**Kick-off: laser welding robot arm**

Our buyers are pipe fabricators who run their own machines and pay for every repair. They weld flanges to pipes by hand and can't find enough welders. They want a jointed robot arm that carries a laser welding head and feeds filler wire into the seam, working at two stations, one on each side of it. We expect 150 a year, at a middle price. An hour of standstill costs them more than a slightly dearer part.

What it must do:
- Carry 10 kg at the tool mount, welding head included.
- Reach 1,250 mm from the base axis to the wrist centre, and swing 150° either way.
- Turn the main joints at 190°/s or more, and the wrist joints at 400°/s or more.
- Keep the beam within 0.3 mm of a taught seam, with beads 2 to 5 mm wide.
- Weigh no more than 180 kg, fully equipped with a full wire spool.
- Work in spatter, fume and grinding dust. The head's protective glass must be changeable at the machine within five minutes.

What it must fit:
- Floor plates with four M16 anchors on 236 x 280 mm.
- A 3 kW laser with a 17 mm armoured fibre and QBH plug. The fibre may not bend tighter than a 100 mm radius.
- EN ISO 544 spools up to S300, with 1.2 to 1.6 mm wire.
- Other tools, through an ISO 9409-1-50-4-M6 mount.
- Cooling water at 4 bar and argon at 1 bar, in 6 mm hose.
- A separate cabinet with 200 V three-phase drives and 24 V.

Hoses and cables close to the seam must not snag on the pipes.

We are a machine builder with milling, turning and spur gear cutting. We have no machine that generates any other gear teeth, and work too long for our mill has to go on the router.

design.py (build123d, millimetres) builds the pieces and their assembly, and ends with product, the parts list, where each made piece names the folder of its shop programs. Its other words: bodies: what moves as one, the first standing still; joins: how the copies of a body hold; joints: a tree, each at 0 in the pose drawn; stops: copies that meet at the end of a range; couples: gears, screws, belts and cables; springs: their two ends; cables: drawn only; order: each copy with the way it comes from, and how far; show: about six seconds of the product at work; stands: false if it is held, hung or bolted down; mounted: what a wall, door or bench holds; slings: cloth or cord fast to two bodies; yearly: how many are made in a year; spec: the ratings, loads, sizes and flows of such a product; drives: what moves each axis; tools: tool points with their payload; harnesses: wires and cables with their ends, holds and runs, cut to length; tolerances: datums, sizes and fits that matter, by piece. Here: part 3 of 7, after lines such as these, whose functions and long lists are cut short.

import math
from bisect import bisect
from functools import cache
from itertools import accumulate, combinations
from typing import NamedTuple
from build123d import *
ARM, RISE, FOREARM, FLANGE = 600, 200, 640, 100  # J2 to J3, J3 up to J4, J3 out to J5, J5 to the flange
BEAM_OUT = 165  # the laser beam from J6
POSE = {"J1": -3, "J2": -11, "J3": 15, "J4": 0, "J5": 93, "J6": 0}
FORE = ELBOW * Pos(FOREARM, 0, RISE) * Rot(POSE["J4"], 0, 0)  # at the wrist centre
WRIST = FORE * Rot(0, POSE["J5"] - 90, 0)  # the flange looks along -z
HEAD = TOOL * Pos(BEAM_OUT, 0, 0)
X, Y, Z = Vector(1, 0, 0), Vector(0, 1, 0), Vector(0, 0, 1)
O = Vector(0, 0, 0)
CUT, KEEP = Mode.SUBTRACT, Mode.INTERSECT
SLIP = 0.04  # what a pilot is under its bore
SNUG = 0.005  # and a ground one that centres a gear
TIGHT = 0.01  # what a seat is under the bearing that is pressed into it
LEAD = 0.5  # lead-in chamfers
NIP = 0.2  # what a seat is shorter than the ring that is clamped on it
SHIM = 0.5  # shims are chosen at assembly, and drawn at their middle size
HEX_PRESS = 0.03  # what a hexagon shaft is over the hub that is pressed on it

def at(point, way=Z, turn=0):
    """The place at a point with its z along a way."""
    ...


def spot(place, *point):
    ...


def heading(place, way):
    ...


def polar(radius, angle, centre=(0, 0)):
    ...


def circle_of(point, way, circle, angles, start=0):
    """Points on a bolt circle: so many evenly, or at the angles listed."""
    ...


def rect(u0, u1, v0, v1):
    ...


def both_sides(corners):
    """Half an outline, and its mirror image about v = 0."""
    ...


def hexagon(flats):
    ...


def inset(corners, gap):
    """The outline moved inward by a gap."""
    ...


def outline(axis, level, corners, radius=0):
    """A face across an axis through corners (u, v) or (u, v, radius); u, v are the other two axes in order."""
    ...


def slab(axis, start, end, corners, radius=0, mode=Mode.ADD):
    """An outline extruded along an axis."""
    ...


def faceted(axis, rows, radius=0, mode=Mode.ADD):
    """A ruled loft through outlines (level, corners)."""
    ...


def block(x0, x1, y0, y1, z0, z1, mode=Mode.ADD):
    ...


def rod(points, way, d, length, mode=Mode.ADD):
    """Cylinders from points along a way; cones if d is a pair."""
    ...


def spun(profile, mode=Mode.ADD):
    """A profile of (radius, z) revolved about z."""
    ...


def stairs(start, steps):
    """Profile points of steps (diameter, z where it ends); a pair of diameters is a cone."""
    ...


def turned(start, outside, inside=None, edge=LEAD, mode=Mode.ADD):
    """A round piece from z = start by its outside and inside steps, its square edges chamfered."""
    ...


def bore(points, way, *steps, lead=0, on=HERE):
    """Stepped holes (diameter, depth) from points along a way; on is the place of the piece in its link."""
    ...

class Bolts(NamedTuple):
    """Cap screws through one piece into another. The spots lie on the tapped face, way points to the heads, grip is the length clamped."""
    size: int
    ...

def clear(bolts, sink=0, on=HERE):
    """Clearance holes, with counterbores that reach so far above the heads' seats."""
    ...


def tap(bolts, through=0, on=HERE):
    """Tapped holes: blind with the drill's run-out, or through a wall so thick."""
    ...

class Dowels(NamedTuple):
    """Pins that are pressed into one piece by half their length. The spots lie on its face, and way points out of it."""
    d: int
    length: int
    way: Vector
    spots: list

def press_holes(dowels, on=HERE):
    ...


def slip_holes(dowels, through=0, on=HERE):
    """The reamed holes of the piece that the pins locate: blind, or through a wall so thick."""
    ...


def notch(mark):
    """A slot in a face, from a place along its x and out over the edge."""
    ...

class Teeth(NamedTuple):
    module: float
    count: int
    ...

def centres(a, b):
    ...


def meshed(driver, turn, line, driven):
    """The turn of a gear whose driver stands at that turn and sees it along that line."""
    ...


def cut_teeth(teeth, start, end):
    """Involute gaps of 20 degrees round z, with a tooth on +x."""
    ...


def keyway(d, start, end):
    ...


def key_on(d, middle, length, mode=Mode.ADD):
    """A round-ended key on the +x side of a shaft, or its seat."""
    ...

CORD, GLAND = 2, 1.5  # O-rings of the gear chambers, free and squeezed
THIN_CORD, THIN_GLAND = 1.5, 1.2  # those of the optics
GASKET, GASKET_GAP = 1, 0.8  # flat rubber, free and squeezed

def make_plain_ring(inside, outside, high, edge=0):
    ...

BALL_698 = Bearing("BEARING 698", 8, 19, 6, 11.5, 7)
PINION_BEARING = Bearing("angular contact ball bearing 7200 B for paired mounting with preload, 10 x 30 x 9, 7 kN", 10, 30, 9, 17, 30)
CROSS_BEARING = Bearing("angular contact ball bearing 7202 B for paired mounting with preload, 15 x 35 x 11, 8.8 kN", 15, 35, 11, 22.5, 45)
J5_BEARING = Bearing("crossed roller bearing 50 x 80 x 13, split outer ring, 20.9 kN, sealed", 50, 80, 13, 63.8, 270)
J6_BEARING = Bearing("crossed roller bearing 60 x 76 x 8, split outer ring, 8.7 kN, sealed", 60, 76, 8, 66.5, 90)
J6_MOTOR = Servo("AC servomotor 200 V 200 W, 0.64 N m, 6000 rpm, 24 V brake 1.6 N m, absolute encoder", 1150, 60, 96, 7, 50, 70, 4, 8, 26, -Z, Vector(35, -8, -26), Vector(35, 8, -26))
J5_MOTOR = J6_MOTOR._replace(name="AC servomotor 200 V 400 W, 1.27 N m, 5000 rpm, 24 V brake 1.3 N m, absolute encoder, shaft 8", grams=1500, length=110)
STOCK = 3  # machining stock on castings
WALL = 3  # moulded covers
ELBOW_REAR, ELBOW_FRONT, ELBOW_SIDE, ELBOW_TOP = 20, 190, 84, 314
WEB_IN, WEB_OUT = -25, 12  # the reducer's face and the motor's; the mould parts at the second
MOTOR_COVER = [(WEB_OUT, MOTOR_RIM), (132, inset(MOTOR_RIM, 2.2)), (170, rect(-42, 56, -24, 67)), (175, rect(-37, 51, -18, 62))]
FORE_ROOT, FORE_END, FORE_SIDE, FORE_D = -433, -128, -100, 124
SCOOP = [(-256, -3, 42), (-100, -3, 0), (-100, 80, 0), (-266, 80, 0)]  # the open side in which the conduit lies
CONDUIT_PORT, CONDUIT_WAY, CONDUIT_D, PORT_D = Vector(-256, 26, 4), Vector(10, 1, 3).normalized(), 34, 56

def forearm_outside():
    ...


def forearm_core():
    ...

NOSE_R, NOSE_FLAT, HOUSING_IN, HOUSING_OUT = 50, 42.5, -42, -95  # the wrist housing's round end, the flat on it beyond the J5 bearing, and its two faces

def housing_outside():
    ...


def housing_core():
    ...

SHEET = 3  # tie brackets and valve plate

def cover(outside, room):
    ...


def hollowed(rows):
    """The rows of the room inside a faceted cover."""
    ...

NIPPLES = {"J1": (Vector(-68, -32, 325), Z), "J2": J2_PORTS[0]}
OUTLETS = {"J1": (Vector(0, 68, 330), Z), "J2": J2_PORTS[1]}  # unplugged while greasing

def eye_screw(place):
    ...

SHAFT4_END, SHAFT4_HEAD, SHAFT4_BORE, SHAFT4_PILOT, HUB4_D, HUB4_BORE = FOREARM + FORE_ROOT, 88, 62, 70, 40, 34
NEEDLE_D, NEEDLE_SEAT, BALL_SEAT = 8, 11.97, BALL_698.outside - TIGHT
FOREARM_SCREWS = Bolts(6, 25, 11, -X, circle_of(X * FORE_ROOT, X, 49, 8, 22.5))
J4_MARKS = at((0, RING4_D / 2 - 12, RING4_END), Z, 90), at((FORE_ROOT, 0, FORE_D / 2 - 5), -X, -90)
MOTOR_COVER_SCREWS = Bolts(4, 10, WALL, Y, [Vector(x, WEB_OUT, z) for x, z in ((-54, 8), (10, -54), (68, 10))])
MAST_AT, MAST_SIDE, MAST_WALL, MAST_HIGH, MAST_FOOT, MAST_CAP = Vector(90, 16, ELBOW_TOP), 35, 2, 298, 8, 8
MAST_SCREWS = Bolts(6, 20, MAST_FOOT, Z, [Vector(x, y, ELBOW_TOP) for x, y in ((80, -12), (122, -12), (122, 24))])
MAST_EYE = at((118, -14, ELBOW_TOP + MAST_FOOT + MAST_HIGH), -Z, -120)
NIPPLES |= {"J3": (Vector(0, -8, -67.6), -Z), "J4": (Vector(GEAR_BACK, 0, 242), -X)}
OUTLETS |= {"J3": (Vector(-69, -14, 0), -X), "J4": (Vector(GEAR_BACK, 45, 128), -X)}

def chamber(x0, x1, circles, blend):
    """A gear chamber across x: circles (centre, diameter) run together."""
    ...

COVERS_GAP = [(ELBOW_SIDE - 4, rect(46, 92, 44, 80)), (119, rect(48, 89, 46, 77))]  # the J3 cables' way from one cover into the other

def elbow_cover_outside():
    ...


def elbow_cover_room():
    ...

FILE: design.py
@cache
def make_elbow_cover():
    return cover(elbow_cover_outside(), elbow_cover_room())


@cache
def motor_cover_outside():
    with BuildPart() as outside:
        faceted("y", MOTOR_COVER, 9)
        for p in MOTOR_COVER_SCREWS.spots:  # ears
            slab("y", WEB_OUT, WEB_OUT + WALL, rect(p.X - 9, p.X + 9, p.Z - 9, p.Z + 9), 4)
    return outside.part


@cache
def motor_cover_room():
    with BuildPart() as room:
        faceted("y", hollowed(MOTOR_COVER), 6)
        rod(MOTOR_COVER_SCREWS.spots, Y, 5, WALL)
        faceted("y", [(WEB_OUT - 4, rect(6, 70, 38, 80)), (ELBOW_SIDE + 1, rect(11, 68, 43, 78))])  # round the housing
        faceted("y", COVERS_GAP)
    return room.part


@cache
def make_j3_motor_cover():
    return cover(motor_cover_outside(), motor_cover_room())


@cache
def make_mast():
    half = MAST_SIDE / 2
    with BuildPart() as mast:
        slab("z", 0, MAST_HIGH, rect(-half, half, -half, half), 2 * MAST_WALL)
        slab("z", 0, MAST_HIGH, inset(rect(-half, half, -half, half), MAST_WALL), MAST_WALL, CUT)
    return mast.part


@cache
def make_mast_foot():
    with BuildPart() as foot:
        slab("z", ELBOW_TOP, ELBOW_TOP + MAST_FOOT, rect(69, 132, -22, 37), 4)
        clear(MAST_SCREWS)
        bore(MAST_AT, Z, (7, MAST_FOOT))  # vent for welding
    return foot.part


@cache
def make_mast_cap():
    top = MAST_EYE.position.Z
    with BuildPart() as cap:
        slab("z", top, top + MAST_CAP, [(70, 36), (70, -4), (108, -38), (130, -38), (130, 0), (110, 36)], 4)
        tap(eye_screw(MAST_EYE), through=MAST_CAP)
    return cap.part


# ================================================================ forearm and the wrist's drives
# J5 is geared 42:1 and J6 47.6:1. At a friction of 0.1 in the hypoid sets their motors give 34 and 18.5 N m, and neither set locks itself
SPUR_SMALL, SPUR_LARGE = Teeth(1, 20), Teeth(1, 25)  # at the J6 motor
FRONT_PINION, FRONT_WHEEL = Teeth(1, 17, 0.2), Teeth(1, 28, -0.2)  # at both hypoid pinions, on the same centres
SPUR_GAP = centres(SPUR_SMALL, SPUR_LARGE)
SPUR_HUB, SPUR_LONG, SPUR_NOSE, WASHER = 7, 15, 1, 2
BEVEL_CROSS, BEVEL_RING, BEVEL_FACE = Teeth(1.25, 40), Teeth(1.25, 50), 7
# Each bevel has a shim, by which the lapped pair is set to a backlash of 0.05 at its tightest place: 0.13 either way at the beam, in a wobble of 2 to 5
BEVEL_PLAY = 0.025  # what each bevel's teeth are thinned by
PINION5, PINION6 = (-75, 20), (-81, -14)  # y, z of the hypoid pinions
MOTOR5_LINE, DRIVE_LINE, MOTOR6_LINE = -35, -48, 80
MOTOR5, DRIVE = polar(SPUR_GAP, MOTOR5_LINE, PINION5), polar(SPUR_GAP, DRIVE_LINE, PINION6)
MOTOR6 = polar(SPUR_GAP, MOTOR6_LINE, DRIVE)
PLATE_BACK, SPUR_FLOOR = FORE_END - 10, FORE_END + 18
CASE_FRONT = PLATE_BACK - J5_MOTOR.length - 2
CASE_BACK = CASE_FRONT - 30
SPUR_FRONT, SPUR_REAR = FORE_END + 2, CASE_BACK + 6  # where the teeth of the front and the rear pairs begin
J5_MOTOR_AT, J6_MOTOR_AT = at((PLATE_BACK, *MOTOR5), X, 90), at((CASE_BACK, *MOTOR6), X, 90)
TURN5, TURN_DRIVE = MOTOR5_LINE + 180, DRIVE_LINE + 180
TURN6 = meshed(SPUR_LARGE, TURN_DRIVE, MOTOR6_LINE, SPUR_SMALL)
ROTOR5_AT, ROTOR6_AT = at(J5_MOTOR_AT.position, X, TURN5), at(J6_MOTOR_AT.position, X, TURN6)
DRIVE_AT = at((0, *DRIVE), X, TURN_DRIVE)
J5_AT = at(O, -Y)  # the J5 stack runs outward along its z
THREAD_R, THREAD_TIP, THREAD_ROOT, THREAD_FLANK = 5.5, 0.8, 1, 25  # the hypoid pinions' pitch radius, addendum, dedendum and pressure angle
FLANK_EASE = 0.03  # the rings' flanks are drawn in two straight bands, and eased by this


class Hypoid(NamedTuple):
    """A threaded pinion along x, and the face ring about J5 that it drives."""
    count: int
    starts: int
    lead: float
    centre: tuple  # y, z of the pinion
    turn: float
    thread: tuple  # x where the shank ends, and the pinion
    ring: tuple  # inner and outer radius of the ring's teeth

    @property
    def ratio(self):
        return self.count / self.starts

    @property
    def hand(self):
        return math.copysign(1, self.centre[1])

    @property
    def level(self):
        return -self.centre[0] - THREAD_R


HYPOID5 = Hypoid(51, 2, 6.03, PINION5, meshed(FRONT_PINION, TURN5, TURN5, FRONT_WHEEL), (-34, -21), (29, 36))
HYPOID6 = Hypoid(37, 2, 5.62, PINION6, meshed(FRONT_PINION, TURN_DRIVE, TURN_DRIVE, FRONT_WHEEL), (-23.5, -10), (18, 24))
PINION5_AT, PINION6_AT = (at((0, *gears.centre), X, gears.turn) for gears in (HYPOID5, HYPOID6))
# Each pinion runs in a needle bearing close behind its teeth. A preloaded pair under a ring nut takes the thrust: 1.1 kN at J5's rated torque, 3 kN at its peak
SHANK_D, NOSE_CUP, NOSE_LONG, NOSE_END = 14, 20, 12, -38
NOSE_SEAT = NOSE_CUP - 0.03
PINION_SEAT = -83
PAIR_BACK = PINION_SEAT - 2 * PINION_BEARING.width
RING_NUT, RING_NUT_LONG = 32, 6  # M32 x 1

FOREARM_COVER_SCREWS = Bolts(4, 10, WALL, -Y, [Vector(x, FORE_SIDE, z) for x in range(-370, -160, 51) for z in (-47.5, 47.5)])
HOUSING_SCREWS = Bolts(6, 25, 12, X, [Vector(FORE_END, y, z) for y in (-98, -17) for z in (-46, 46)])
J5_MOTOR_SCREWS = J5_MOTOR.bolts(J5_MOTOR_AT, 12)
HOUSING_DOWELS = Dowels(4, 14, X, [Vector(FORE_END, y, z) for y, z in ((-102, 39), (-9.5, 0))])
CASE_LOW = MOTOR6[1] - 38.5
CASE_FOOT = rect(-87, MOTOR6[0] + 30, CASE_LOW, -23.5)  # the J6 gear case reaches under the J5 motor to the motor plate
CASE_SCREWS = Bolts(5, 20, 5, X, [Vector(PLATE_BACK, y, -35) for y in (-81, -39)])
CASE_DOWELS = Dowels(4, 14, X, [Vector(PLATE_BACK, y, z) for y, z in ((-76, -42.5), (-47, -29))])
MOTOR_PLATE = both_sides([(-99.5, 24), (-86, 47), (-29, 47), (-24.5, 37), (-15.5, 34)])
MOTOR_PLATE_SCREWS = Bolts(4, 20, 10, -X, [Vector(FORE_END, y, z) for y, z in ((-93.5, 6), (-20.5, 8), (-79, 41), (-50, -42.5))])
PLATE_DOWELS = Dowels(4, 14, -X, [Vector(FORE_END, -22, -24), Vector(FORE_END, -44, 42)])
NUT_HIGH, PINION_TAIL, CASE_LID = 4, SPUR_FRONT - 5, 1
J6_MOTOR_SCREWS = J6_MOTOR.bolts(J6_MOTOR_AT * Pos(0, 0, CASE_LID), 16)._replace(grip=J6_MOTOR.flange + CASE_LID)
COVER_BORE, COVER_SPIGOT = 78, 5.5
WRIST_COVER_SCREWS = Bolts(4, 12, 5, -Y, circle_of(Y * HOUSING_OUT, -Y, 89, range(45, 360, 45)))
HOUSING_SIDE_SCREW = Bolts(5, 10, 0, Y, [Vector(-88, HOUSING_IN, 32)])  # closes a spare thread for a hose clamp
BODY_BACK, HUB_FACE, BODY_FACE, FOOT_TOP, FOOT_DECK, FOOT_LOW, FOOT_HALF = -41, -39, -21, -10, -27, -66, 45
# The wrist body is a cast cradle: a low deck, an upright on the J5 hub, a swept rib at each end, and a dome over the ring bevel
CRADLE_PLAN = [(-46, -45, 3), (55, -45, 3), (55, 44, 16), (-46, 44, 21)]
CRADLE_GABLE = [(-60, -80), (70, -80), (70, 12), (36, 48, 14), (-20, 48, 24), (-60, 4)]
CRADLE_TOP, CRADLE_SWEEP, CRADLE_RIBS, CRADLE_DOME = 50, 42, (-37, 45), (85, 61)
J5_SEAT = 47  # where the J5 bearing begins, outward from the centre
J5_BACK = J5_SEAT + J5_BEARING.width
J5_BORE = 74
J5_SEAL, J5_SEAL_AT, CLAMP5_NOSE = (70, 78, 5), 1 - HUB_FACE, 83  # a lip seal in the clamp ring's nose runs on the hub's ground rim, in a recess of the wrist body
CLAMP5_SCREWS = Bolts(3, 8, 2 + NIP, Y, circle_of(Y * -(J5_SEAT + NIP), -Y, 90, 12, 15))
# The cross shaft's end screw draws shims, inner rings, spacer and hypoid ring into one solid stack; the spacer sets the pair's preload
CROSS_SPACER, CROSS_SHOULDER, CROSS_HEX, RING6_WEB = 2, 21, 12, 73.5
CROSS_SEATS = (J5_BACK - 2 * CROSS_BEARING.width - CROSS_SPACER, J5_BACK - CROSS_BEARING.width)
RING5_FOOT, RING5_WEB = J5_BACK - 1.5, J5_BACK + 3.5
HUB_END = RING5_FOOT - NIP
HUB_SCREWS = Bolts(4, 20, 14.5, Y, circle_of(Y * HUB_FACE, -Y, 63, (-6, 26, 58, 90, 122, 154, 186)))
RING5_SCREWS = Bolts(3, 12, RING5_WEB - HUB_END, -Y, circle_of(Y * -HUB_END, -Y, 42.5, 12))
RING6_SCREW = Bolts(5, 12, WASHER, -Y, [Y * -RING6_WEB])
RETAINER_LOW = -77
RETAINER_SCREWS = Bolts(4, 16, 6.5 + NIP, -Z, [Vector(a * 34, b * 33, FOOT_LOW + NIP) for a in (1, -1) for b in (1, -1)])
FLANGE_D, FLANGE_BORE, FLANGE_CIRCLE = 63, 31.5, 50  # ISO 9409-1-50-4-M6
THROAT = 35  # the bore under the inner seal
ADAPTER_SCREWS = Bolts(6, 12, 5, -Z, circle_of(O, Z, FLANGE_CIRCLE, 4, 45))
FLANGE_DOWEL = Dowels(6, 12, -Z, [X * (FLANGE_CIRCLE / 2)])
J5_MARKS = at((0, -J5_SEAT - NIP, NOSE_R - 4), Y, -90), at((FOOT_HALF - 4, BODY_BACK, 0), -Y)
J6_MARKS = at((-41.5, 0, RETAINER_LOW), -Z, 180), at((2 - FLANGE_D / 2, 0, 0), -Z, 180)
SCOOP_HOLES = [Vector(x, SCOOP[0][1], z) for x, z in ((-154, 14), (-148, 44), (-137, 27))]  # for the pegs of a conduit saddle
TIE_POST, TIE_POST_LONG = Vector(FORE_ROOT + 16, 18, -18), 60
SCOOP_SPOT, SCOOP_SPOT_D = Vector(-143, SCOOP[0][1], -30), 14  # a shallow seat for that saddle's foot
# The wrist conduit is a concertina hose of coated fabric, which folds and stretches with J5 round the sleeved lines.
# A rubber grommet closes the forearm's port round its cuff and the wire liner; at the wrist a forked key clamps its end flange in a recess
GROMMET_THICK, GROMMET_SQUEEZE, LINER_D = 16, 0.6, 6
GROMMET_AT = at(CONDUIT_PORT - CONDUIT_WAY * (GROMMET_THICK + 1), CONDUIT_WAY)
GROMMET_CONDUIT, GROMMET_LINER = Vector(5, 0, GROMMET_THICK / 2), Vector(-19, 8, GROMMET_THICK / 2)
CONDUIT_ROOT, CONDUIT_BORE, CONDUIT_FOLDS, CONDUIT_NECK, CONDUIT_RIM = 29, 27, 44, 36, (40, 1)
CONDUIT_ARCH = [(-191, 21, 47), (-135, 17, 73), (-87, 12, 80), (-38, 6, 67), (-6, 1, 30)]
KEY_THICK, KEY_PLAN = 2, [(-30, -12, 3), (30, -12, 3), (30, 25, 22), (-30, 25, 22)]
KEY_SCREWS = Bolts(3, 8, KEY_THICK, Z, [Vector(x, 0, FOOT_TOP) for x in (-26.5, 26.5)])  # they go in with thread sealant
# The swivel is tight on the sleeved lines and holds them in the middle of the wrist. It is free to turn in its seat, so that J6's twist runs on up the conduit
SWIVEL_SEAT, SWIVEL_BORE, SWIVEL_LONG, SWIVEL_PLAY = (38, 2.5), 18, 13, 0.3
SWIVEL_AT = Pos(0, 0, FOOT_TOP - SWIVEL_SEAT[1])
NIPPLES["wrist"], OUTLETS["wrist"] = ((Vector(x, HOUSING_OUT - WRIST_COVER_SCREWS.grip, z), -Y) for x, z in ((18, 20), (0, -28)))


@cache
def make_forearm():
    with BuildPart() as forearm:
        add(forearm_outside())
        add(forearm_core(), mode=CUT)
        block(FORE_ROOT, FORE_END, -120, 80, -80, 80, KEEP)
        block(-440, -146, -120, FORE_SIDE, -80, 80, CUT)
        bore(X * FORE_ROOT, X, (SHAFT4_PILOT, 3.5), (HUB4_BORE + 1, 20), lead=LEAD)
        tap(FOREARM_SCREWS, through=17)
        bore(TIE_POST, -X, (4, 16))
        bore(SCOOP_HOLES, -Y, (4.5, 7.5))
        bore(SCOOP_SPOT, -Y, (SCOOP_SPOT_D, 3))
        press_holes(HOUSING_DOWELS)
        notch(J4_MARKS[1])
        for bolts in (FOREARM_COVER_SCREWS, HOUSING_SCREWS):
            tap(bolts)
    return forearm.part


@cache
def make_port_grommet():
    with BuildPart() as grommet:
        rod(O, Z, PORT_D + GROMMET_SQUEEZE, GROMMET_THICK)
        for p, d in ((GROMMET_CONDUIT, CONDUIT_D - 0.4), (GROMMET_LINER, LINER_D)):
            bore((p.X, p.Y, 0), Z, (d, GROMMET_THICK))
    return grommet.part


@cache
def make_cable_swivel():
    top = SWIVEL_SEAT[1] - CONDUIT_RIM[1] - SWIVEL_PLAY
    with BuildPart() as swivel:
        turned(-SWIVEL_LONG, [(THROAT - 2, -2), (THROAT - SWIVEL_PLAY, 0), (SWIVEL_SEAT[0] - 2 * SWIVEL_PLAY, top)],
               [((SWIVEL_BORE + 2, SWIVEL_BORE), 2 - SWIVEL_LONG), (SWIVEL_BORE, -6), ((SWIVEL_BORE, SWIVEL_BORE + 7), top)], 0.3)
    return swivel.part


@cache
def make_conduit_key():
    with BuildPart() as key:
        slab("z", FOOT_TOP, FOOT_TOP + KEY_THICK, KEY_PLAN)
        rod(Z * FOOT_TOP, Z, CONDUIT_NECK, KEY_THICK, CUT)
        block(-CONDUIT_NECK / 2, CONDUIT_NECK / 2, BODY_FACE, 0, FOOT_TOP, FOOT_TOP + KEY_THICK, CUT)
        clear(KEY_SCREWS)
    return key.part


@cache
def make_wrist_conduit():
    cuff, neck = GROMMET_AT * Pos(GROMMET_CONDUIT), FORE.inverse() * WRIST * at(Z * FOOT_TOP, -Z)
    ends = cuff * Pos(0, 0, GROMMET_THICK / 2 + 2), neck * Pos(0, 0, -KEY_THICK - 1)
    path = Edge.make_spline([ends[0].position, *map(Vector, CONDUIT_ARCH), ends[1].position], [heading(place, Z) for place in ends])
    folds = [(at(path @ (k / (2 * CONDUIT_FOLDS)), path % (k / (2 * CONDUIT_FOLDS))), CONDUIT_ROOT if k % 2 else CONDUIT_D, CONDUIT_BORE) for k in range(2 * CONDUIT_FOLDS)]
    hoops = [(cuff * Pos(0, 0, -GROMMET_THICK / 2), CONDUIT_D, CONDUIT_BORE), *folds, *((place, CONDUIT_NECK, CONDUIT_D) for place in (ends[1], neck * Pos(0, 0, CONDUIT_RIM[1])))]
    with BuildPart() as hose:
        for skin, mode in ((1, Mode.ADD), (2, CUT)):
            planes = (Plane(hoop[0].position, Y.cross(heading(hoop[0], Z)), heading(hoop[0], Z)) for hoop in hoops)
            add(Solid.make_loft([Wire.make_circle(hoop[skin] / 2, plane) for hoop, plane in zip(hoops, planes)], ruled=True), mode=mode)
        add(neck * make_plain_ring(CONDUIT_D + 1, *CONDUIT_RIM))
    return hose.part


FORE_COVER_RIM = rect(-386, -148, -53, 53)


@cache
def forearm_cover_outside():
    with BuildPart() as outside:
        faceted("y", [(FORE_SIDE, FORE_COVER_RIM), (FORE_SIDE - WALL, inset(FORE_COVER_RIM, 0.2))], 10)
        faceted("y", [(FORE_SIDE - WALL, rect(-378, -156, -42, 42)), (FORE_SIDE - 10, rect(-356, -170, -32, 32))], 12)
    return outside.part


@cache
def forearm_cover_room():
    with BuildPart() as room:
        faceted("y", [(FORE_SIDE, rect(-376, -158, -41, 41)), (FORE_SIDE - 7, rect(-355, -171, -31, 31))], 11)
        rod(FOREARM_COVER_SCREWS.spots, -Y, 5, WALL)
    return room.part


@cache
def make_forearm_cover():
    return cover(forearm_cover_outside(), forearm_cover_room())


@cache
def make_motor_plate():
    with BuildPart() as plate:
        slab("x", PLATE_BACK, FORE_END, MOTOR_PLATE, 4.5)
        bore(J5_MOTOR_AT.position, X, (J5_MOTOR.pilot, 3.5), (26, 10), lead=LEAD)
        bore([Vector(FORE_END, *p) for p in (PINION5, PINION6)], -X, (17, NUT_HIGH))
        bore((PLATE_BACK, *DRIVE), X, (BALL_SEAT, BALL_698.width), (14, 10), lead=LEAD)
        slip_holes(PLATE_DOWELS, through=10)
        slip_holes(CASE_DOWELS, through=10)
        clear(MOTOR_PLATE_SCREWS)
        clear(CASE_SCREWS, sink=5)
        tap(J5_MOTOR_SCREWS, through=10)
    return plate.part


CASE_OUTLINE = [(MOTOR6[0] + y, MOTOR6[1] + z) for y, z in ((-30, -29), (-17, CASE_LOW - MOTOR6[1]), (30, CASE_LOW - MOTOR6[1]), (30, 30), (-30, 30))]


@cache
def make_j6_case_lid():
    with BuildPart() as lid:
        slab("x", CASE_BACK, CASE_BACK + CASE_LID, CASE_OUTLINE, 4)
        bore(J6_MOTOR_AT.position, X, (J6_MOTOR.pilot + 0.4, CASE_LID))
        bore(J6_MOTOR.bolts(J6_MOTOR_AT, 0).spots, X, (4.6, CASE_LID))
    return lid.part


@cache
def make_j6_gear_case():
    with BuildPart() as case:
        slab("x", CASE_BACK + CASE_LID, CASE_FRONT, CASE_OUTLINE, 4)
        slab("x", CASE_FRONT, PLATE_BACK, CASE_FOOT)
        _, y, z = MOTOR_PLATE_SCREWS.spots[-1]
        slab("z", CASE_LOW, z + 4.5, rect(CASE_FRONT + 30, FORE_END, y - 4.5, y + 4.5), 4.4, CUT)  # room for that screw and its key
        bore(J6_MOTOR_AT.position, X, (J6_MOTOR.pilot, 3.5))
        chamber(CASE_BACK, CASE_BACK + 22, [(MOTOR6, SPUR_SMALL.tip + 3), (DRIVE, SPUR_LARGE.tip + 2)], 2)
        bore((CASE_BACK + 22, *MOTOR6), X, (12, 5))
        bore((CASE_BACK + 22, *DRIVE), X, (BALL_SEAT, BALL_698.width), (14, 7))
        bore((PLATE_BACK, *DRIVE), -X, (12.5, 1), (10, PLATE_BACK - CASE_FRONT + 2))
        press_holes(CASE_DOWELS)
        tap(CASE_SCREWS)
        tap(J6_MOTOR_SCREWS)
    return case.part


def spur(teeth, nose=0, hub=16, screwed=True):
    """Teeth from z = 0, then the hub with its set screw, and a nose that bears on an inner ring."""
    with BuildPart() as gear:
        turned(0, [(teeth.tip, SPUR_LONG - SPUR_HUB), (hub, SPUR_LONG), *([(11.4, SPUR_LONG + nose)] if nose else [])], [(8, SPUR_LONG + nose)], 0.3)
        keyway(8, 0, SPUR_LONG + nose)
        if screwed:
            bore(Z * (SPUR_LONG - SPUR_HUB / 2), Y, (3, 10))
        cut_teeth(teeth, 0, SPUR_LONG - SPUR_HUB)
    return gear.part


@cache
def make_front_spur_pinion():
    return spur(FRONT_PINION, hub=14.5)


@cache
def make_front_spur_wheel():
    return spur(FRONT_WHEEL, SPUR_NOSE, screwed=False)


@cache
def make_small_spur_gear():
    return spur(SPUR_SMALL)


@cache
def make_large_spur_gear():
    return spur(SPUR_LARGE, SPUR_NOSE)


DRIVE_KEYS = (SPUR_REAR + 7, SPUR_FRONT + 7)

@cache
def make_j6_drive_shaft():
    with BuildPart() as shaft:
        turned(SPUR_REAR, [(7.98, SPUR_FRONT + SPUR_LONG)], edge=0.3)
        for middle in DRIVE_KEYS:
            key_on(8, middle, 10, CUT)
    return shaft.part


@cache
def make_pinion_sleeve():
    with BuildPart() as sleeve:
        turned(SPUR_FLOOR, [(14.5, PAIR_BACK)], [(8.1, PAIR_BACK)], 0.3)
    return sleeve.part


@cache
def make_pinion_ring_nut():
    with BuildPart() as nut:
        turned(SPUR_FLOOR, [(RING_NUT, SPUR_FLOOR + RING_NUT_LONG), (PINION_BEARING.outside - 0.5, PAIR_BACK)], [(18, PAIR_BACK - 2), (24, PAIR_BACK)], 0.3)
        bore(circle_of(Z * SPUR_FLOOR, Z, 24.4, 2), Z, (3, 4))  # for a pin spanner
    return nut.part


def thread_half(gears, radius):
    """Half the thickness of the pinion's thread, along its axis."""
    return gears.lead / gears.starts / 4 + (THREAD_R - radius) * math.tan(math.radians(THREAD_FLANK))


@cache
def make_hypoid_pinion(gears):
    (start, end), root, tip, pitch = gears.thread, THREAD_R - THREAD_ROOT, THREAD_R + THREAD_TIP, gears.lead / gears.starts
    first = start - pitch / 3
    flank = [(r, pitch / 2 - thread_half(gears, min(r, tip + 0.1))) for r in (root, tip + 0.1, SHANK_D / 2 + 0.2)]
    path = Edge.make_helix(gears.lead, gears.lead, THREAD_R, lefthand=gears.hand > 0)
    groove = Solid.sweep(outline("y", 0, both_sides(flank)), path, is_frenet=True)
    with BuildPart() as pinion:
        turned(PINION_TAIL, [(8, SPUR_FRONT + 1), (7.98, PAIR_BACK + NIP), (PINION_BEARING.bore, PINION_SEAT), (SHANK_D, start), (2 * tip, end)], edge=0.3)
        key_on(8, DRIVE_KEYS[1], 10, CUT)
        for n in range(gears.starts):
            turn = gears.hand * 360 * ((n + 0.5) / gears.starts - first / gears.lead) + gears.ratio * (POSE["J5"] - 90) - gears.turn
            for k in range(math.ceil((end - first + pitch / 2) / gears.lead)):
                add(Pos(0, 0, first + k * gears.lead) * Rot(0, 0, turn) * groove, mode=CUT)
    return pinion.part


def gap_edge(gears, radius, high, side):
    """The furthest that the thread sweeps to one side in the ring, at a radius and a height over the pitch plane."""
    down, angles = THREAD_R - high, []
    for k in range(-20, 21):
        aside = k / 20 * math.sqrt((THREAD_R + THREAD_ROOT) ** 2 - down**2)
        bearing = math.asin(min(1, (abs(gears.centre[1]) + aside) / radius))
        along = radius * math.cos(bearing) + side * (thread_half(gears, math.hypot(aside, down)) + FLANK_EASE)
        angles.append(bearing + (math.tau * along / gears.lead - math.atan2(aside, down)) / gears.ratio)
    return Vector(*polar(radius, 180 - gears.hand * math.degrees(max(angles) if side > 0 else min(angles))), gears.level + high)


def face_teeth(gears):
    """The curved gaps of a hypoid ring."""
    radii = [gears.ring[0] - 0.2 + k / 4 * (gears.ring[1] - gears.ring[0] + 0.6) for k in range(5)]
    sections = []
    for high in (-THREAD_ROOT, 0, THREAD_TIP + 0.05):
        left, right = ([gap_edge(gears, r, high, side) for r in radii] for side in (1, -1))
        sections.append(Wire([Edge.make_spline(left), Edge.make_line(left[-1], right[-1]), Edge.make_spline(right[::-1]), Edge.make_line(right[0], left[0])]))
    gap = Solid.make_loft(sections, ruled=True)
    add([Rot(0, 0, 360 * k / gears.count) * gap for k in range(gears.count)], mode=CUT)


@cache
def make_j5_hypoid_ring():
    (inside, outside), top = HYPOID5.ring, HYPOID5.level + THREAD_TIP
    with BuildPart() as ring:
        turned(RING5_FOOT, [(J5_BEARING.bore - SLIP, J5_BACK + SHIM), (62, J5_BACK + 1.5), (2 * outside, top)], [(CROSS_BEARING.outside + 0.5, RING5_WEB), (2 * inside, top)], 0)
        face_teeth(HYPOID5)
        clear(RING5_SCREWS, on=J5_AT)
    return ring.part


@cache
def make_j6_hypoid_ring():
    (inside, outside), top = HYPOID6.ring, HYPOID6.level + THREAD_TIP
    with BuildPart() as ring:
        turned(J5_BACK + SHIM, [(CROSS_SHOULDER, RING6_WEB - 6), (2 * outside, top)], [(0, RING6_WEB), (2 * inside, top)], 0)
        slab("z", J5_BACK, top, hexagon(CROSS_HEX), mode=CUT)
        face_teeth(HYPOID6)
    return ring.part


def back_cone(teeth, mate, high, aside=0):
    """A point at the large end of a bevel gear's tooth, so many modules over the pitch cone and beside the tooth's middle."""
    pitch = Vector(teeth.count, 0, mate.count) / 2
    return (pitch + Vector(pitch.Z, 0, -pitch.X).normalized() * high + Y * aside) * teeth.module


def bevel_flank(teeth, mate, high, side):
    """A point of the 20 degree involute on the back cone, so many modules over the pitch cone."""
    pressure, pitch = math.radians(20), teeth.count / 2 * math.hypot(teeth.count, mate.count) / mate.count
    roll = math.acos(pitch * math.cos(pressure) / (pitch + high))
    half = (math.pi / 2 - BEVEL_PLAY / teeth.module) / (2 * pitch) + math.tan(pressure) - pressure - math.tan(roll) + roll
    return back_cone(teeth, mate, (pitch + high) * math.cos(half) - pitch, side * (pitch + high) * math.sin(half))


def bevel_share(teeth, mate):
    """The small end of the teeth, as a share of the large."""
    return 1 - BEVEL_FACE / back_cone(teeth, mate, 0).length


def bevel(teeth, mate, hub):
    """A straight bevel gear whose apex is the origin; hub is the rest of its profile, from the back cone round to the front."""
    n, inner, root = teeth.count, bevel_share(teeth, mate), back_cone(teeth, mate, -1.25)
    spun([(root.X * inner, root.Z * inner), (root.X, root.Z), *hub])
    left, right = ([bevel_flank(teeth, mate, high, side) for high in (-1.4, -0.8, -0.2, 0.4, 1)[::side]] for side in (1, -1))
    ends = [Wire([edge for a, b in ((left, right), (right, left)) for edge in (Edge.make_spline([p * share for p in a]), Edge.make_line(a[-1] * share, b[0] * share))]) for share in (inner + 0.001, 0.999)]
    tooth = Solid.make_loft(ends, ruled=True)
    add([Rot(0, 0, 360 * k / n) * tooth for k in range(n)])


@cache
def make_cross_bevel_gear():
    shoulder, journal = CROSS_SEATS[0] - SHIM, J5_BACK - NIP
    stem = stairs(shoulder - 0.5, [(CROSS_SHOULDER, shoulder), (CROSS_BEARING.bore, journal - LEAD), ((CROSS_BEARING.bore, 2 * hexagon(CROSS_HEX + HEX_PRESS)[0][0] + 0.02), journal)])
    with BuildPart() as gear:
        bevel(BEVEL_CROSS, BEVEL_RING, [(22, shoulder - 0.5), *stem, (0, journal), (0, 28), (17, 28)])
        slab("z", journal, RING6_WEB - NIP, hexagon(CROSS_HEX + HEX_PRESS))
        tap(RING6_SCREW, on=J5_AT)
    return gear.part


J6_SEAT, J6_TUBE, J6_ROOM_STEP, J6_ROOM_TOP = -FOOT_LOW - J6_BEARING.width, 44, -22, -18.5
J6_SEAL, J6_INNER_SEAL = (64, 76, 7), (40, 47, 4)  # a lip seal runs on a ground land at each end of the hollow flange
J6_SEAL_TOP = J6_ROOM_TOP + J6_INNER_SEAL[2]
RING_BACK = J6_SEAT - SHIM
BEVEL_AT = at(Z * FLANGE, -Z)  # on the flange
BEVEL_SCREWS = Bolts(4, 45, 37.5, -Z, circle_of(Z * (FLANGE - RING_BACK), Z, 52, 8, 22.5))


@cache
def make_ring_bevel_gear():
    with BuildPart() as gear:
        bevel(BEVEL_RING, BEVEL_CROSS, [(29, 26.5), (29, J6_SEAT - 16), (32.5, J6_SEAT - 16), (32.5, RING_BACK), (J6_TUBE / 2 + LEAD, RING_BACK), (J6_TUBE / 2, RING_BACK - LEAD), (J6_TUBE / 2, 23)])
        tap(BEVEL_SCREWS, on=BEVEL_AT)
    return gear.part


def make_ring_gear_shim():
    return make_plain_ring(J6_BEARING.bore + 0.2, 65.5, SHIM)


@cache
def make_wrist_housing():
    with BuildPart() as housing:
        add(housing_outside())
        add(housing_core(), mode=CUT)
        block(-150, FORE_END, -120, 0, -70, 70, CUT)
        block(-94, 70, HOUSING_IN, 0, -70, 70, CUT)
        block(-52, 70, -120, HOUSING_OUT, -70, 70, CUT)
        for p in HOUSING_SCREWS.spots:  # seats for the screw heads
            side = math.copysign(1, p.Y + 50)
            slab("z", math.copysign(abs(p.Z) - 7, p.Z), math.copysign(70, p.Z), rect(FORE_END + 12, -78, p.Y - side * 9.5, p.Y + side * 30), 4, CUT)
        rod(Y * HOUSING_IN, -Y, 2 * NOSE_R + 1, J5_SEAT + NIP + HOUSING_IN, CUT)  # the clamp ring lies flush
        block(-30, 70, -J5_SEAT - NIP, 0, -70, 70, CUT)
        bore(Y * HOUSING_OUT, Y, (COVER_BORE, COVER_SPIGOT + 0.5), (J5_BORE, 50), lead=1)
        bore(Y * -(J5_SEAT + NIP), -Y, (J5_BEARING.outside, J5_BEARING.width - NIP), lead=LEAD)
        chamber(FORE_END, SPUR_FLOOR, [(PINION5, 33), (PINION6, 33), (MOTOR5, 25), (DRIVE, 25), ((-71, 2), 34)], 2)
        steps = [(RING_NUT, SPUR_FLOOR + RING_NUT_LONG + 1), (RING_NUT - 1, PAIR_BACK), (PINION_BEARING.outside, PINION_SEAT), (22, NOSE_END - NOSE_LONG), (NOSE_SEAT, NOSE_END), (SHANK_D + 1, -24)]
        bore([Vector(SPUR_FLOOR, *p) for p in (PINION5, PINION6)], X, *((d, x - SPUR_FLOOR) for d, x in steps))
        press_holes(PLATE_DOWELS)
        slip_holes(HOUSING_DOWELS)
        clear(HOUSING_SCREWS)
        for bolts in (MOTOR_PLATE_SCREWS, WRIST_COVER_SCREWS, CLAMP5_SCREWS, HOUSING_SIDE_SCREW):
            tap(bolts)
        notch(J5_MARKS[0])
    return housing.part


@cache
def make_j5_clamp_ring():
    with BuildPart() as ring:
        turned(J5_SEAL_AT, [(CLAMP5_NOSE, -HOUSING_IN), (2 * NOSE_R, J5_SEAT)], [(J5_SEAL[1], J5_SEAL_AT + J5_SEAL[2]), (J5_BORE, J5_SEAT)], 0.3)
        clear(CLAMP5_SCREWS, sink=4, on=J5_AT)
    return ring.part


COVER_RING = -HOUSING_OUT - 3  # the middle of the O-ring's groove


@cache
def make_wrist_cover():
    spigot, top = COVER_BORE - 0.1, WRIST_COVER_SCREWS.grip - HOUSING_OUT
    with BuildPart() as lid:
        turned(-HOUSING_OUT - COVER_SPIGOT, [(spigot, COVER_RING - 1.3), (COVER_BORE - 2 * GLAND, COVER_RING + 1.3), (spigot, -HOUSING_OUT), (2 * NOSE_R - 2, top)], edge=0.3)
        block(NOSE_FLAT - 0.5, NOSE_R, -NOSE_R, NOSE_R, -HOUSING_OUT, top, CUT)
        clear(WRIST_COVER_SCREWS, on=J5_AT)
        bore([NIPPLES["wrist"][0], OUTLETS["wrist"][0]], Y, (6, 12), on=J5_AT)
    return lid.part


CROSS_ROOM, CROSS_SEAT = 54, CROSS_BEARING.outside - TIGHT


@cache
def make_j5_hub():
    land = J5_SEAL[0]
    with BuildPart() as hub:
        turned(CROSS_SEATS[0], [(CROSS_ROOM - SNUG, -HUB_FACE), ((land - 1, land), 1.5 - HUB_FACE), (land, J5_SEAT - 0.5), (60, J5_SEAT), (J5_BEARING.bore, HUB_END)],
               [(CROSS_SEAT, CROSS_SEATS[1] - CROSS_SPACER), (29, CROSS_SEATS[1]), (CROSS_SEAT, HUB_END)], 0.3)
        tap(HUB_SCREWS, through=J5_SEAT + HUB_FACE, on=J5_AT)  # the screws go in with thread sealant
        tap(RING5_SCREWS, on=J5_AT)
    return hub.part


@cache
def cradle_outside():
    rear, front = CRADLE_RIBS
    with BuildPart() as casting:
        faceted("z", [(FOOT_LOW - STOCK, CRADLE_PLAN), (CRADLE_TOP, inset(CRADLE_PLAN, 2.2))])
        slab("y", -60, 60, CRADLE_GABLE, mode=KEEP)
        slab("x", -60, 70, [(BODY_FACE + 1.5, FOOT_DECK + 1, CRADLE_SWEEP), (60, FOOT_DECK + 1), (60, 60), (BODY_FACE - 0.5, 60)], mode=CUT)
        faceted("z", [(FOOT_DECK, rect(rear, front, BODY_FACE, 70)), (60, inset(rect(rear, front, BODY_FACE, 70), -1.6))], 8, CUT)
        rod(Z * (FOOT_DECK - 1), Z, CRADLE_DOME, FOOT_TOP + 1.5 - FOOT_DECK + 1)
    return casting.part


@cache
def cradle_core():
    with BuildPart() as core:
        turned(FOOT_LOW - STOCK - 12, [((56, 60), FOOT_LOW - STOCK), (60, FOOT_DECK - 1), ((60, 48), J6_ROOM_TOP - STOCK)], edge=0)
    return core.part


@cache
def make_wrist_body():
    with BuildPart() as wrist:
        add(cradle_outside())
        block(-60, 70, BODY_BACK, 60, FOOT_LOW + NIP, 60, KEEP)
        slab("z", FOOT_TOP, FOOT_TOP + 2, rect(CRADLE_RIBS[0] + 1.5, CRADLE_RIBS[1] - 1.5, BODY_FACE + 0.6, 70), 8.5, CUT)
        rod(Y * BODY_BACK, Y, CLAMP5_NOSE + 2, HUB_FACE - BODY_BACK, CUT)
        bore(Y * HUB_FACE, Y, (CROSS_ROOM, 4), (CROSS_ROOM - 1, 14.5), lead=LEAD)
        steps = [(J6_BEARING.outside, -J6_SEAT), (68, J6_ROOM_STEP), (61, J6_ROOM_TOP), (J6_INNER_SEAL[1], J6_SEAL_TOP)]
        bore(Z * (FOOT_LOW + NIP), Z, *((d, z - FOOT_LOW - NIP) for d, z in steps), lead=LEAD)
        bore(Z * FOOT_TOP, -Z, CONDUIT_RIM, SWIVEL_SEAT, (THROAT, FOOT_TOP - J6_SEAL_TOP))
        notch(J5_MARKS[1])
        clear(HUB_SCREWS, sink=6)
        tap(RETAINER_SCREWS)
        tap(KEY_SCREWS, through=FOOT_TOP - J6_ROOM_TOP)
    return wrist.part


@cache
def make_j6_retainer():
    with BuildPart() as plate:
        slab("z", RETAINER_LOW, FOOT_LOW, rect(-42, 42, -41, 41), 10)
        bore(Z * RETAINER_LOW, Z, J6_SEAL[1:], (70, FOOT_LOW - RETAINER_LOW), lead=LEAD)
        clear(RETAINER_SCREWS, sink=5)
        notch(J6_MARKS[0])
    return plate.part


@cache
def make_tool_flange():
    land, top = J6_INNER_SEAL[0], FLANGE + J6_SEAL_TOP - 0.5
    with BuildPart() as flange:
        turned(0, [(FLANGE_D, 20), ((FLANGE_D, J6_SEAL[0]), 22), (J6_SEAL[0], FLANGE + FOOT_LOW), (J6_BEARING.bore, FLANGE - RING_BACK - NIP), (J6_TUBE - SNUG, top - 7), (land, top - 1.2), ((land, land - 1), top)],
               [(FLANGE_BORE, top - 20), ((FLANGE_BORE, THROAT), top - 14), (THROAT, top - 2), ((THROAT, THROAT + 1.5), top)], 0.3)
        clear(BEVEL_SCREWS, sink=5)
        tap(ADAPTER_SCREWS)
        press_holes(FLANGE_DOWEL)
        notch(J6_MARKS[1])
    return flange.part


# ================================================================ laser head; z as on the flange, x and y from the beam
BODY_X, BODY_Y, BODY_Z = (-32, 21), (-88, 22), (-172, -97)
LID = 3  # front and side plates
MIRROR_LEVEL, FIBRE_AT, BEAM_BORE = -134, Vector(-14, -66, 0), 18
GALVO_D, GALVO_LONG, GALVO_MIRROR = 22, 42, 13
GALVO1_AT = at((FIBRE_AT.X, FIBRE_AT.Y - GALVO_MIRROR, MIRROR_LEVEL), Y, 225)
GALVO2_AT = at((0, FIBRE_AT.Y, MIRROR_LEVEL - GALVO_MIRROR), Z, 45)
GALVO_SET = [at((FIBRE_AT.X - GALVO_D / 2, BODY_Y[0] + 4.5, MIRROR_LEVEL), -X), at((GALVO_D / 2, FIBRE_AT.Y, BODY_Z[0] + 11), X)]  # the tips of their set screws
# An O-ring presses the dichroic mirror's coated face against a frame on a solid block, which is dowelled in the body. The galvos' offsets centre the beam in the nozzle
CHAMBER_FLOOR, MIRROR_THICK, FRAME = -27, 3, 1.5
MIRROR_AT = at(Z * MIRROR_LEVEL, -Y - Z)  # its coated face lies on the beam
FRAME_SCREWS = Bolts(3, 6, FRAME, heading(MIRROR_AT, Z), [spot(MIRROR_AT, x, 0, 0) for x in (-16.5, 16.5)])
BLOCK_SCREW = Bolts(4, 12, CHAMBER_FLOOR - BODY_X[0], -X, [Vector(CHAMBER_FLOOR, 10, MIRROR_LEVEL + 10)])
BLOCK_DOWELS = Dowels(3, 10, -X, [Vector(CHAMBER_FLOOR, y, MIRROR_LEVEL + z) for y, z in ((-3, 12), (12, -3))])
# A switch on the chamber's floor opens the laser's interlock if stray light or lost cooling heats the head
SWITCH_AT, SWITCH_TAB = Vector(CHAMBER_FLOOR, -25, MIRROR_LEVEL - 9), 1.5
SWITCH_SCREW = Bolts(3, 6, SWITCH_TAB, X, [SWITCH_AT])
SWITCH_WAY = Vector(-23, BODY_Y[0], -122)
HEAD_ARM_Y = (-20, 6)
HEAD_BACK = BEAM_OUT + BODY_X[0]
HEAD_ARM = [(42, -10), (76, -10), (76, -18, 8), (HEAD_BACK, -76, 6), (HEAD_BACK, -168), (HEAD_BACK - 12, -168), (HEAD_BACK - 12, -96, 8), (42, -26, 6)]
HEAD_ARM_SCREWS = Bolts(6, 30, 20, Z, [Vector(x, sum(HEAD_ARM_Y) / 2, -10) for x in (54, 68)])
HEAD_ARM_DOWELS = Dowels(4, 14, Z, [Vector(x, y, -10) for x, y in ((48, -15), (71, 1))])
ADAPTER_SPIGOT, ADAPTER_BORE, ADAPTER_BLOCK = 3, 27, (33, 88, -22, 22)
HEAD_SCREWS = Bolts(6, 20, 12, -X, [Vector(BODY_X[0], sum(HEAD_ARM_Y) / 2, z) for z in (-107, -161)])
HEAD_DOWELS = Dowels(4, 14, -X, [Vector(BODY_X[0], y, z) for y, z in ((-15.5, -107), (1.5, -161))])
FRONT_PLATE_SCREWS = Bolts(3, 10, LID, X, [Vector(BODY_X[1], y, z) for y in (-83, -34) for z in (-103, -166)] + [Vector(BODY_X[1], 8, z) for z in (-111, -157)])
SIDE_PLATE_SCREWS = Bolts(3, 10, LID, Y, [Vector(x, BODY_Y[1], z) for x, z in ((10, -102), (-10, -102), (-20, -156), (16, -156))])
COLUMN_SCREWS = Bolts(3, 10, 4, Z, [Vector(a * 16.5, b * 16.5, BODY_Z[1]) for a in (1, -1) for b in (1, -1)])
FOCUS_SCREWS = Bolts(3, 30, 24, -Z, [Vector(a * 16.5, b * 16.5, BODY_Z[0]) for a in (1, -1) for b in (1, -1)])
HOOD_TOP, HOOD_END, CAP_END = -101, -128, -204
HOOD_SCREWS = Bolts(3, 30, 24, -Y, [Vector(x, BODY_Y[0], z) for x, z in ((-27, -107), (-27, -166), (16, -140))])
CAP_SCREWS = Bolts(3, 30, 24, -Z, [Vector(x, y, BODY_Z[0]) for x in (-14.5, 14.5) for y in (-42, -78.5)])
# The optical path is shut against dust: O-rings under the front plate, camera filter, collimator and focusing lens, and gaskets under hood and cap that hug the galvos
CHAMBER, CHAMBER_CORNER, CHAMBER_LAND, CORD_GROOVE = rect(GALVO1_AT.position.Y, 17, MIRROR_LEVEL - 17, MIRROR_LEVEL + 17), 6.5, 1, 2.6
HOOD_FACE, CAP_FACE, CAP_PLAN = BODY_Y[0] - GASKET_GAP, BODY_Z[0] - GASKET_GAP, rect(-20, 20, -104, -34)
HOOD_PLAN, HOOD_PANEL = rect(*BODY_X, BODY_Z[0], HOOD_TOP), rect(HOOD_END, -96, -165, -108)
FILTER_THICK, TUBE_NECK, NECK_LONG = 3, 24, 2.3
NECK_BORE, NECK_LEAD, NECK_SLOPE = 26.5, 0.9, 20  # the collimator's O-ring enters by a lead-in to ISO 3601-2
NECK_MOUTH = NECK_BORE + 2 * NECK_LEAD * math.tan(math.radians(NECK_SLOPE))
# The head's socket is soldered to its leads first. It then goes through a plain hole in the hood from inside, and a nut holds it from outside
HEAD_SOCKET, HOOD_WAY = Vector(-1, -107, HOOD_TOP), Vector(2, -95, BODY_Z[0])
CAMERA_LOW, COLLIMATOR_TOP, SOCKET_TOP, PLUG_TOP = -5, 44, 110, 214
CAMERA_SET = at((-12, 0, CAMERA_LOW - 14), -X)
FOCUS_HALF, FOCUS_LOW, DRAWER_Z, TUBE_END, TIP_END = 21, -240, (-222, -212), -322, -358
LENS_PANEL, FOCUS_SEAM, FACE_SUNK = rect(-12, 12, -186, -175), (-205, -202), 0.6  # a sunk panel beside the lens, and a groove across the front
LENS_D, WINDOW_D, WINDOW_BORE = 25.4, 18, 14
COLLIMATING, FOCUSING = 60, 200  # focal lengths; the beam is 7 across between the lenses
COLLIMATOR_SEAT, LENS_SEAT = COLLIMATOR_TOP - COLLIMATING, BODY_Z[0] - 3.5 - THIN_GLAND
FOCUS = BODY_Z[0] - FOCUSING  # 14 under the nozzle, where the wire crosses the beam
# The fibre's socket sits in a sleeve that slides in the collimator tube without turning. A fluted ring, M28 x 1, sets its height, and a set screw locks it.
# Its 2 either way move the focus by 22, a turn of the ring by 11
SLEEVE_D, SLEEVE_THREAD, SLEEVE_LOW, SLEEVE_TRAVEL, TUBE_MOUTH, FOCUS_RING_HIGH = 25, 28, 6, 2, 30, 7
SLEEVE_RING, SPACER_TOP = SLEEVE_LOW + 4, SLEEVE_LOW - 2 * SLEEVE_TRAVEL
SLEEVE_SET = at((0, 0.5 - SLEEVE_D / 2, 19), -Y)
DRAWER_SCREWS = Bolts(3, 10, 4 + GASKET_GAP, Y, [Vector(6, FOCUS_HALF, z) for z in (-207, -227)])  # off the middle, so that the drawer fits one way up only
GUIDE_LEAN, GUIDE_LOW, GUIDE_TOP = 23, -50, 22
GUIDE_AT = Pos(66, 0, -240) * Rot(0, GUIDE_LEAN, 0)
GUIDE_SET, LINER_AT = GUIDE_AT * at(Y * -4, -Y), HEAD * GUIDE_AT * Pos(0, 0, GUIDE_TOP)
GUIDE_ARM_SCREWS = Bolts(3, 10, 4, X, [Vector(FOCUS_HALF, y, -224) for y in (-5, 5)])
WIRE_TUBE = (3, 0.5, 112, 10, 40, 34)  # across, wall, first leg, bend, radius, second leg
WATER_PORTS = [Vector(10, y, BODY_Z[1]) for y in (-72, -56)]
WATER_PLUG = at((WATER_PORTS[0].X, BODY_Y[0], BODY_Z[1] - 12), -Y)
GAS_PORT = at((0, -FOCUS_HALF, -227), -Y)
VALVE_AT = Vector(26, HEAD_ARM_Y[1] + SHEET, -62)
VALVE_PLATE_SCREWS = Bolts(4, 10, SHEET, Y, [Vector(x, HEAD_ARM_Y[1], z) for x, z in ((80, -44), (92, -55))])
VALVE_SCREWS = Bolts(4, 8, SHEET, -Y, [VALVE_AT + X * x for x in (2, 16)])
VALVE_PORTS = [at(VALVE_AT + Vector(23, 17, 0), X), at(VALVE_AT + Vector(10, 17, 13), Z)]


@cache
def make_flange_adapter():
    with BuildPart() as adapter:
        with BuildSketch(Plane.XY.offset(-10)) as plan:
            Circle(FLANGE_D / 2 + 1)
            add(outline("z", 0, rect(0, *ADAPTER_BLOCK[1:]), 3))
            fillet([v for v in plan.vertices() if 20 < v.X < 30], 8.5)
        extrude(plan.sketch, 10)
        slab("z", 0, 21, rect(*ADAPTER_BLOCK), 3)
        rod(O, Z, FLANGE_BORE - SLIP, ADAPTER_SPIGOT)
        bore(Z * -10, Z, (ADAPTER_BORE, 10 + ADAPTER_SPIGOT), lead=1)
        slip_holes(FLANGE_DOWEL, through=10)
        slip_holes(HEAD_ARM_DOWELS)
        clear(ADAPTER_SCREWS, sink=5)
        clear(HEAD_ARM_SCREWS, sink=11)
    return adapter.part


@cache
def make_head_arm():
    with BuildPart() as arm:
        slab("y", *HEAD_ARM_Y, HEAD_ARM)
        tap(HEAD_ARM_SCREWS)
        tap(VALVE_PLATE_SCREWS)
        press_holes(HEAD_ARM_DOWELS)
        clear(HEAD_SCREWS, on=Pos(-BEAM_OUT, 0, 0))
        slip_holes(HEAD_DOWELS, through=HEAD_SCREWS.grip, on=Pos(-BEAM_OUT, 0, 0))
    return arm.part


@cache
def make_head_body():
    with BuildPart() as head:
        block(*BODY_X, *BODY_Y, *BODY_Z)
        for wider, mode in ((CHAMBER_LAND + CORD_GROOVE, CUT), (CHAMBER_LAND, Mode.ADD)):  # the O-ring's groove
            slab("x", BODY_X[1] - GLAND, BODY_X[1], inset(CHAMBER, -wider), CHAMBER_CORNER + wider, mode)
        slab("x", CHAMBER_FLOOR, BODY_X[1], CHAMBER, CHAMBER_CORNER, CUT)  # mirror chamber
        bore(Z * BODY_Z[1], -Z, (BEAM_BORE, 22))
        bore(FIBRE_AT + Z * BODY_Z[1], -Z, ((NECK_MOUTH, NECK_BORE), NECK_LEAD), (NECK_BORE, NECK_LONG), (26, 12), (24.5, 15), (BEAM_BORE, 24))
        bore(Z * BODY_Z[0], Z, (BEAM_BORE, 22))
        bore(SWITCH_WAY, Y, (3.5, 14))
        clear(BLOCK_SCREW)
        slip_holes(BLOCK_DOWELS, through=BLOCK_SCREW.grip)
        tap(SWITCH_SCREW, through=BLOCK_SCREW.grip)
        press_holes(HEAD_DOWELS)
        bore((FIBRE_AT.X, BODY_Y[0], MIRROR_LEVEL), Y, (GALVO_D, 10), lead=LEAD)
        bore((0, FIBRE_AT.Y, BODY_Z[0]), Z, (GALVO_D, 26), lead=LEAD)
        for place in GALVO_SET:
            bore(spot(place, 0, 0, -1), heading(place, Z), (4, 12))
        bore(WATER_PORTS, -Z, (5, 6), (4.2, 15))  # water passage
        bore(WATER_PLUG.position, Y, (4, 7), (3.3, 35))
        for bolts in (HEAD_SCREWS, FRONT_PLATE_SCREWS, SIDE_PLATE_SCREWS, COLUMN_SCREWS, FOCUS_SCREWS, HOOD_SCREWS, CAP_SCREWS):
            tap(bolts)
    return head.part


@cache
def make_chamber_o_ring():
    wider = CHAMBER_LAND + CORD_GROOVE / 2
    path = outline("x", BODY_X[1] - GLAND / 2, inset(CHAMBER, -wider), CHAMBER_CORNER + wider).outer_wire()
    with BuildPart() as ring:
        with BuildSketch(Plane(origin=path @ 0, z_dir=path % 0)) as cord:
            Circle(CORD / 2)
        sweep(cord.sketch, path)
    return ring.part


@cache
def make_head_front_plate():
    with BuildPart() as plate:
        slab("x", BODY_X[1], BODY_X[1] + LID, rect(*BODY_Y, *BODY_Z), 2)
        clear(FRONT_PLATE_SCREWS)
    return plate.part


@cache
def make_head_side_plate():
    with BuildPart() as plate:
        slab("y", BODY_Y[1], BODY_Y[1] + LID, [(-15, -97), (24, -97), (24, -163), (-26, -163), (-26, -112)], 2)
        clear(SIDE_PLATE_SCREWS)
    return plate.part


@cache
def make_mirror_block():
    with BuildPart() as holder:
        slab("x", CHAMBER_FLOOR, BODY_X[1] - 0.5, [(y, MIRROR_LEVEL + z, r) for y, z, r in ((-12, 12, 0), (12, -12, 0), (16.5, -12, 2), (16.5, 16.5, 7), (-12, 16.5, 2))])
        bore(MIRROR_AT.position, heading(MIRROR_AT, -Z), (LENS_D + 0.1, MIRROR_THICK + THIN_GLAND))
        bore(MIRROR_AT.position, Z, (12, 20))  # the camera looks through here
        press_holes(BLOCK_DOWELS)
        tap(BLOCK_SCREW)
        tap(FRAME_SCREWS)
    return holder.part


@cache
def make_mirror_frame():
    with BuildPart() as frame:
        slab("z", 0, FRAME, rect(-20, 20, -14.5, 14.5), 3)
        bore(O, Z, (22, FRAME))
        clear(FRAME_SCREWS, on=MIRROR_AT)
    return frame.part


@cache
def make_thermal_switch():
    x, y, z = SWITCH_AT
    with BuildPart() as switch:  # TO-220 case
        block(x, x + SWITCH_TAB, y - 5, y + 5, z - 3, z + 4)
        block(x, x + 4.5, y - 5, y + 5, z + 4, z + 13)
        clear(SWITCH_SCREW)
    return switch.part


@cache
def make_galvo():
    with BuildPart() as galvo:
        turned(-GALVO_LONG, [(GALVO_D - SLIP, 0), (4, 6)])
        slab("y", -1.6, 0, rect(-8, 8, 6, 20), 3)
    return galvo.part


@cache
def make_galvo_hood():
    roof = HOOD_TOP - WALL
    with BuildPart() as hood:
        slab("y", HOOD_END, HOOD_FACE, HOOD_PLAN, 3)
        slab("x", BODY_X[1], BODY_X[1] + LID, HOOD_PANEL, 2)
        slab("y", HOOD_END + WALL, HOOD_FACE, [(-20, roof), (18, roof), (18, -127), (11, -134), (11, -146), (18, -153), (18, -167), (-20, -167), (-29, -156), (-29, -119)], 5.5, CUT)
        bore(HEAD_SOCKET, -Z, (20.5, WALL))
        bore(HOOD_WAY, Z, (8, 8), lead=LEAD)
        clear(HOOD_SCREWS, sink=16)
    return hood.part


@cache
def make_hood_gasket():
    with BuildPart() as gasket:
        slab("y", BODY_Y[0] - GASKET, BODY_Y[0], HOOD_PLAN, 3)
        bore((FIBRE_AT.X, BODY_Y[0], MIRROR_LEVEL), -Y, (GALVO_D - 0.3, GASKET))
        bore(SWITCH_WAY, -Y, (2, GASKET))
        clear(HOOD_SCREWS)
    return gasket.part


@cache
def make_cap_gasket():
    with BuildPart() as gasket:
        slab("z", BODY_Z[0] - GASKET, BODY_Z[0], CAP_PLAN, 3)
        bore((0, FIBRE_AT.Y, BODY_Z[0]), -Z, (GALVO_D - 0.3, GASKET))
        bore(HOOD_WAY, -Z, (6, GASKET))
        clear(CAP_SCREWS)
    return gasket.part
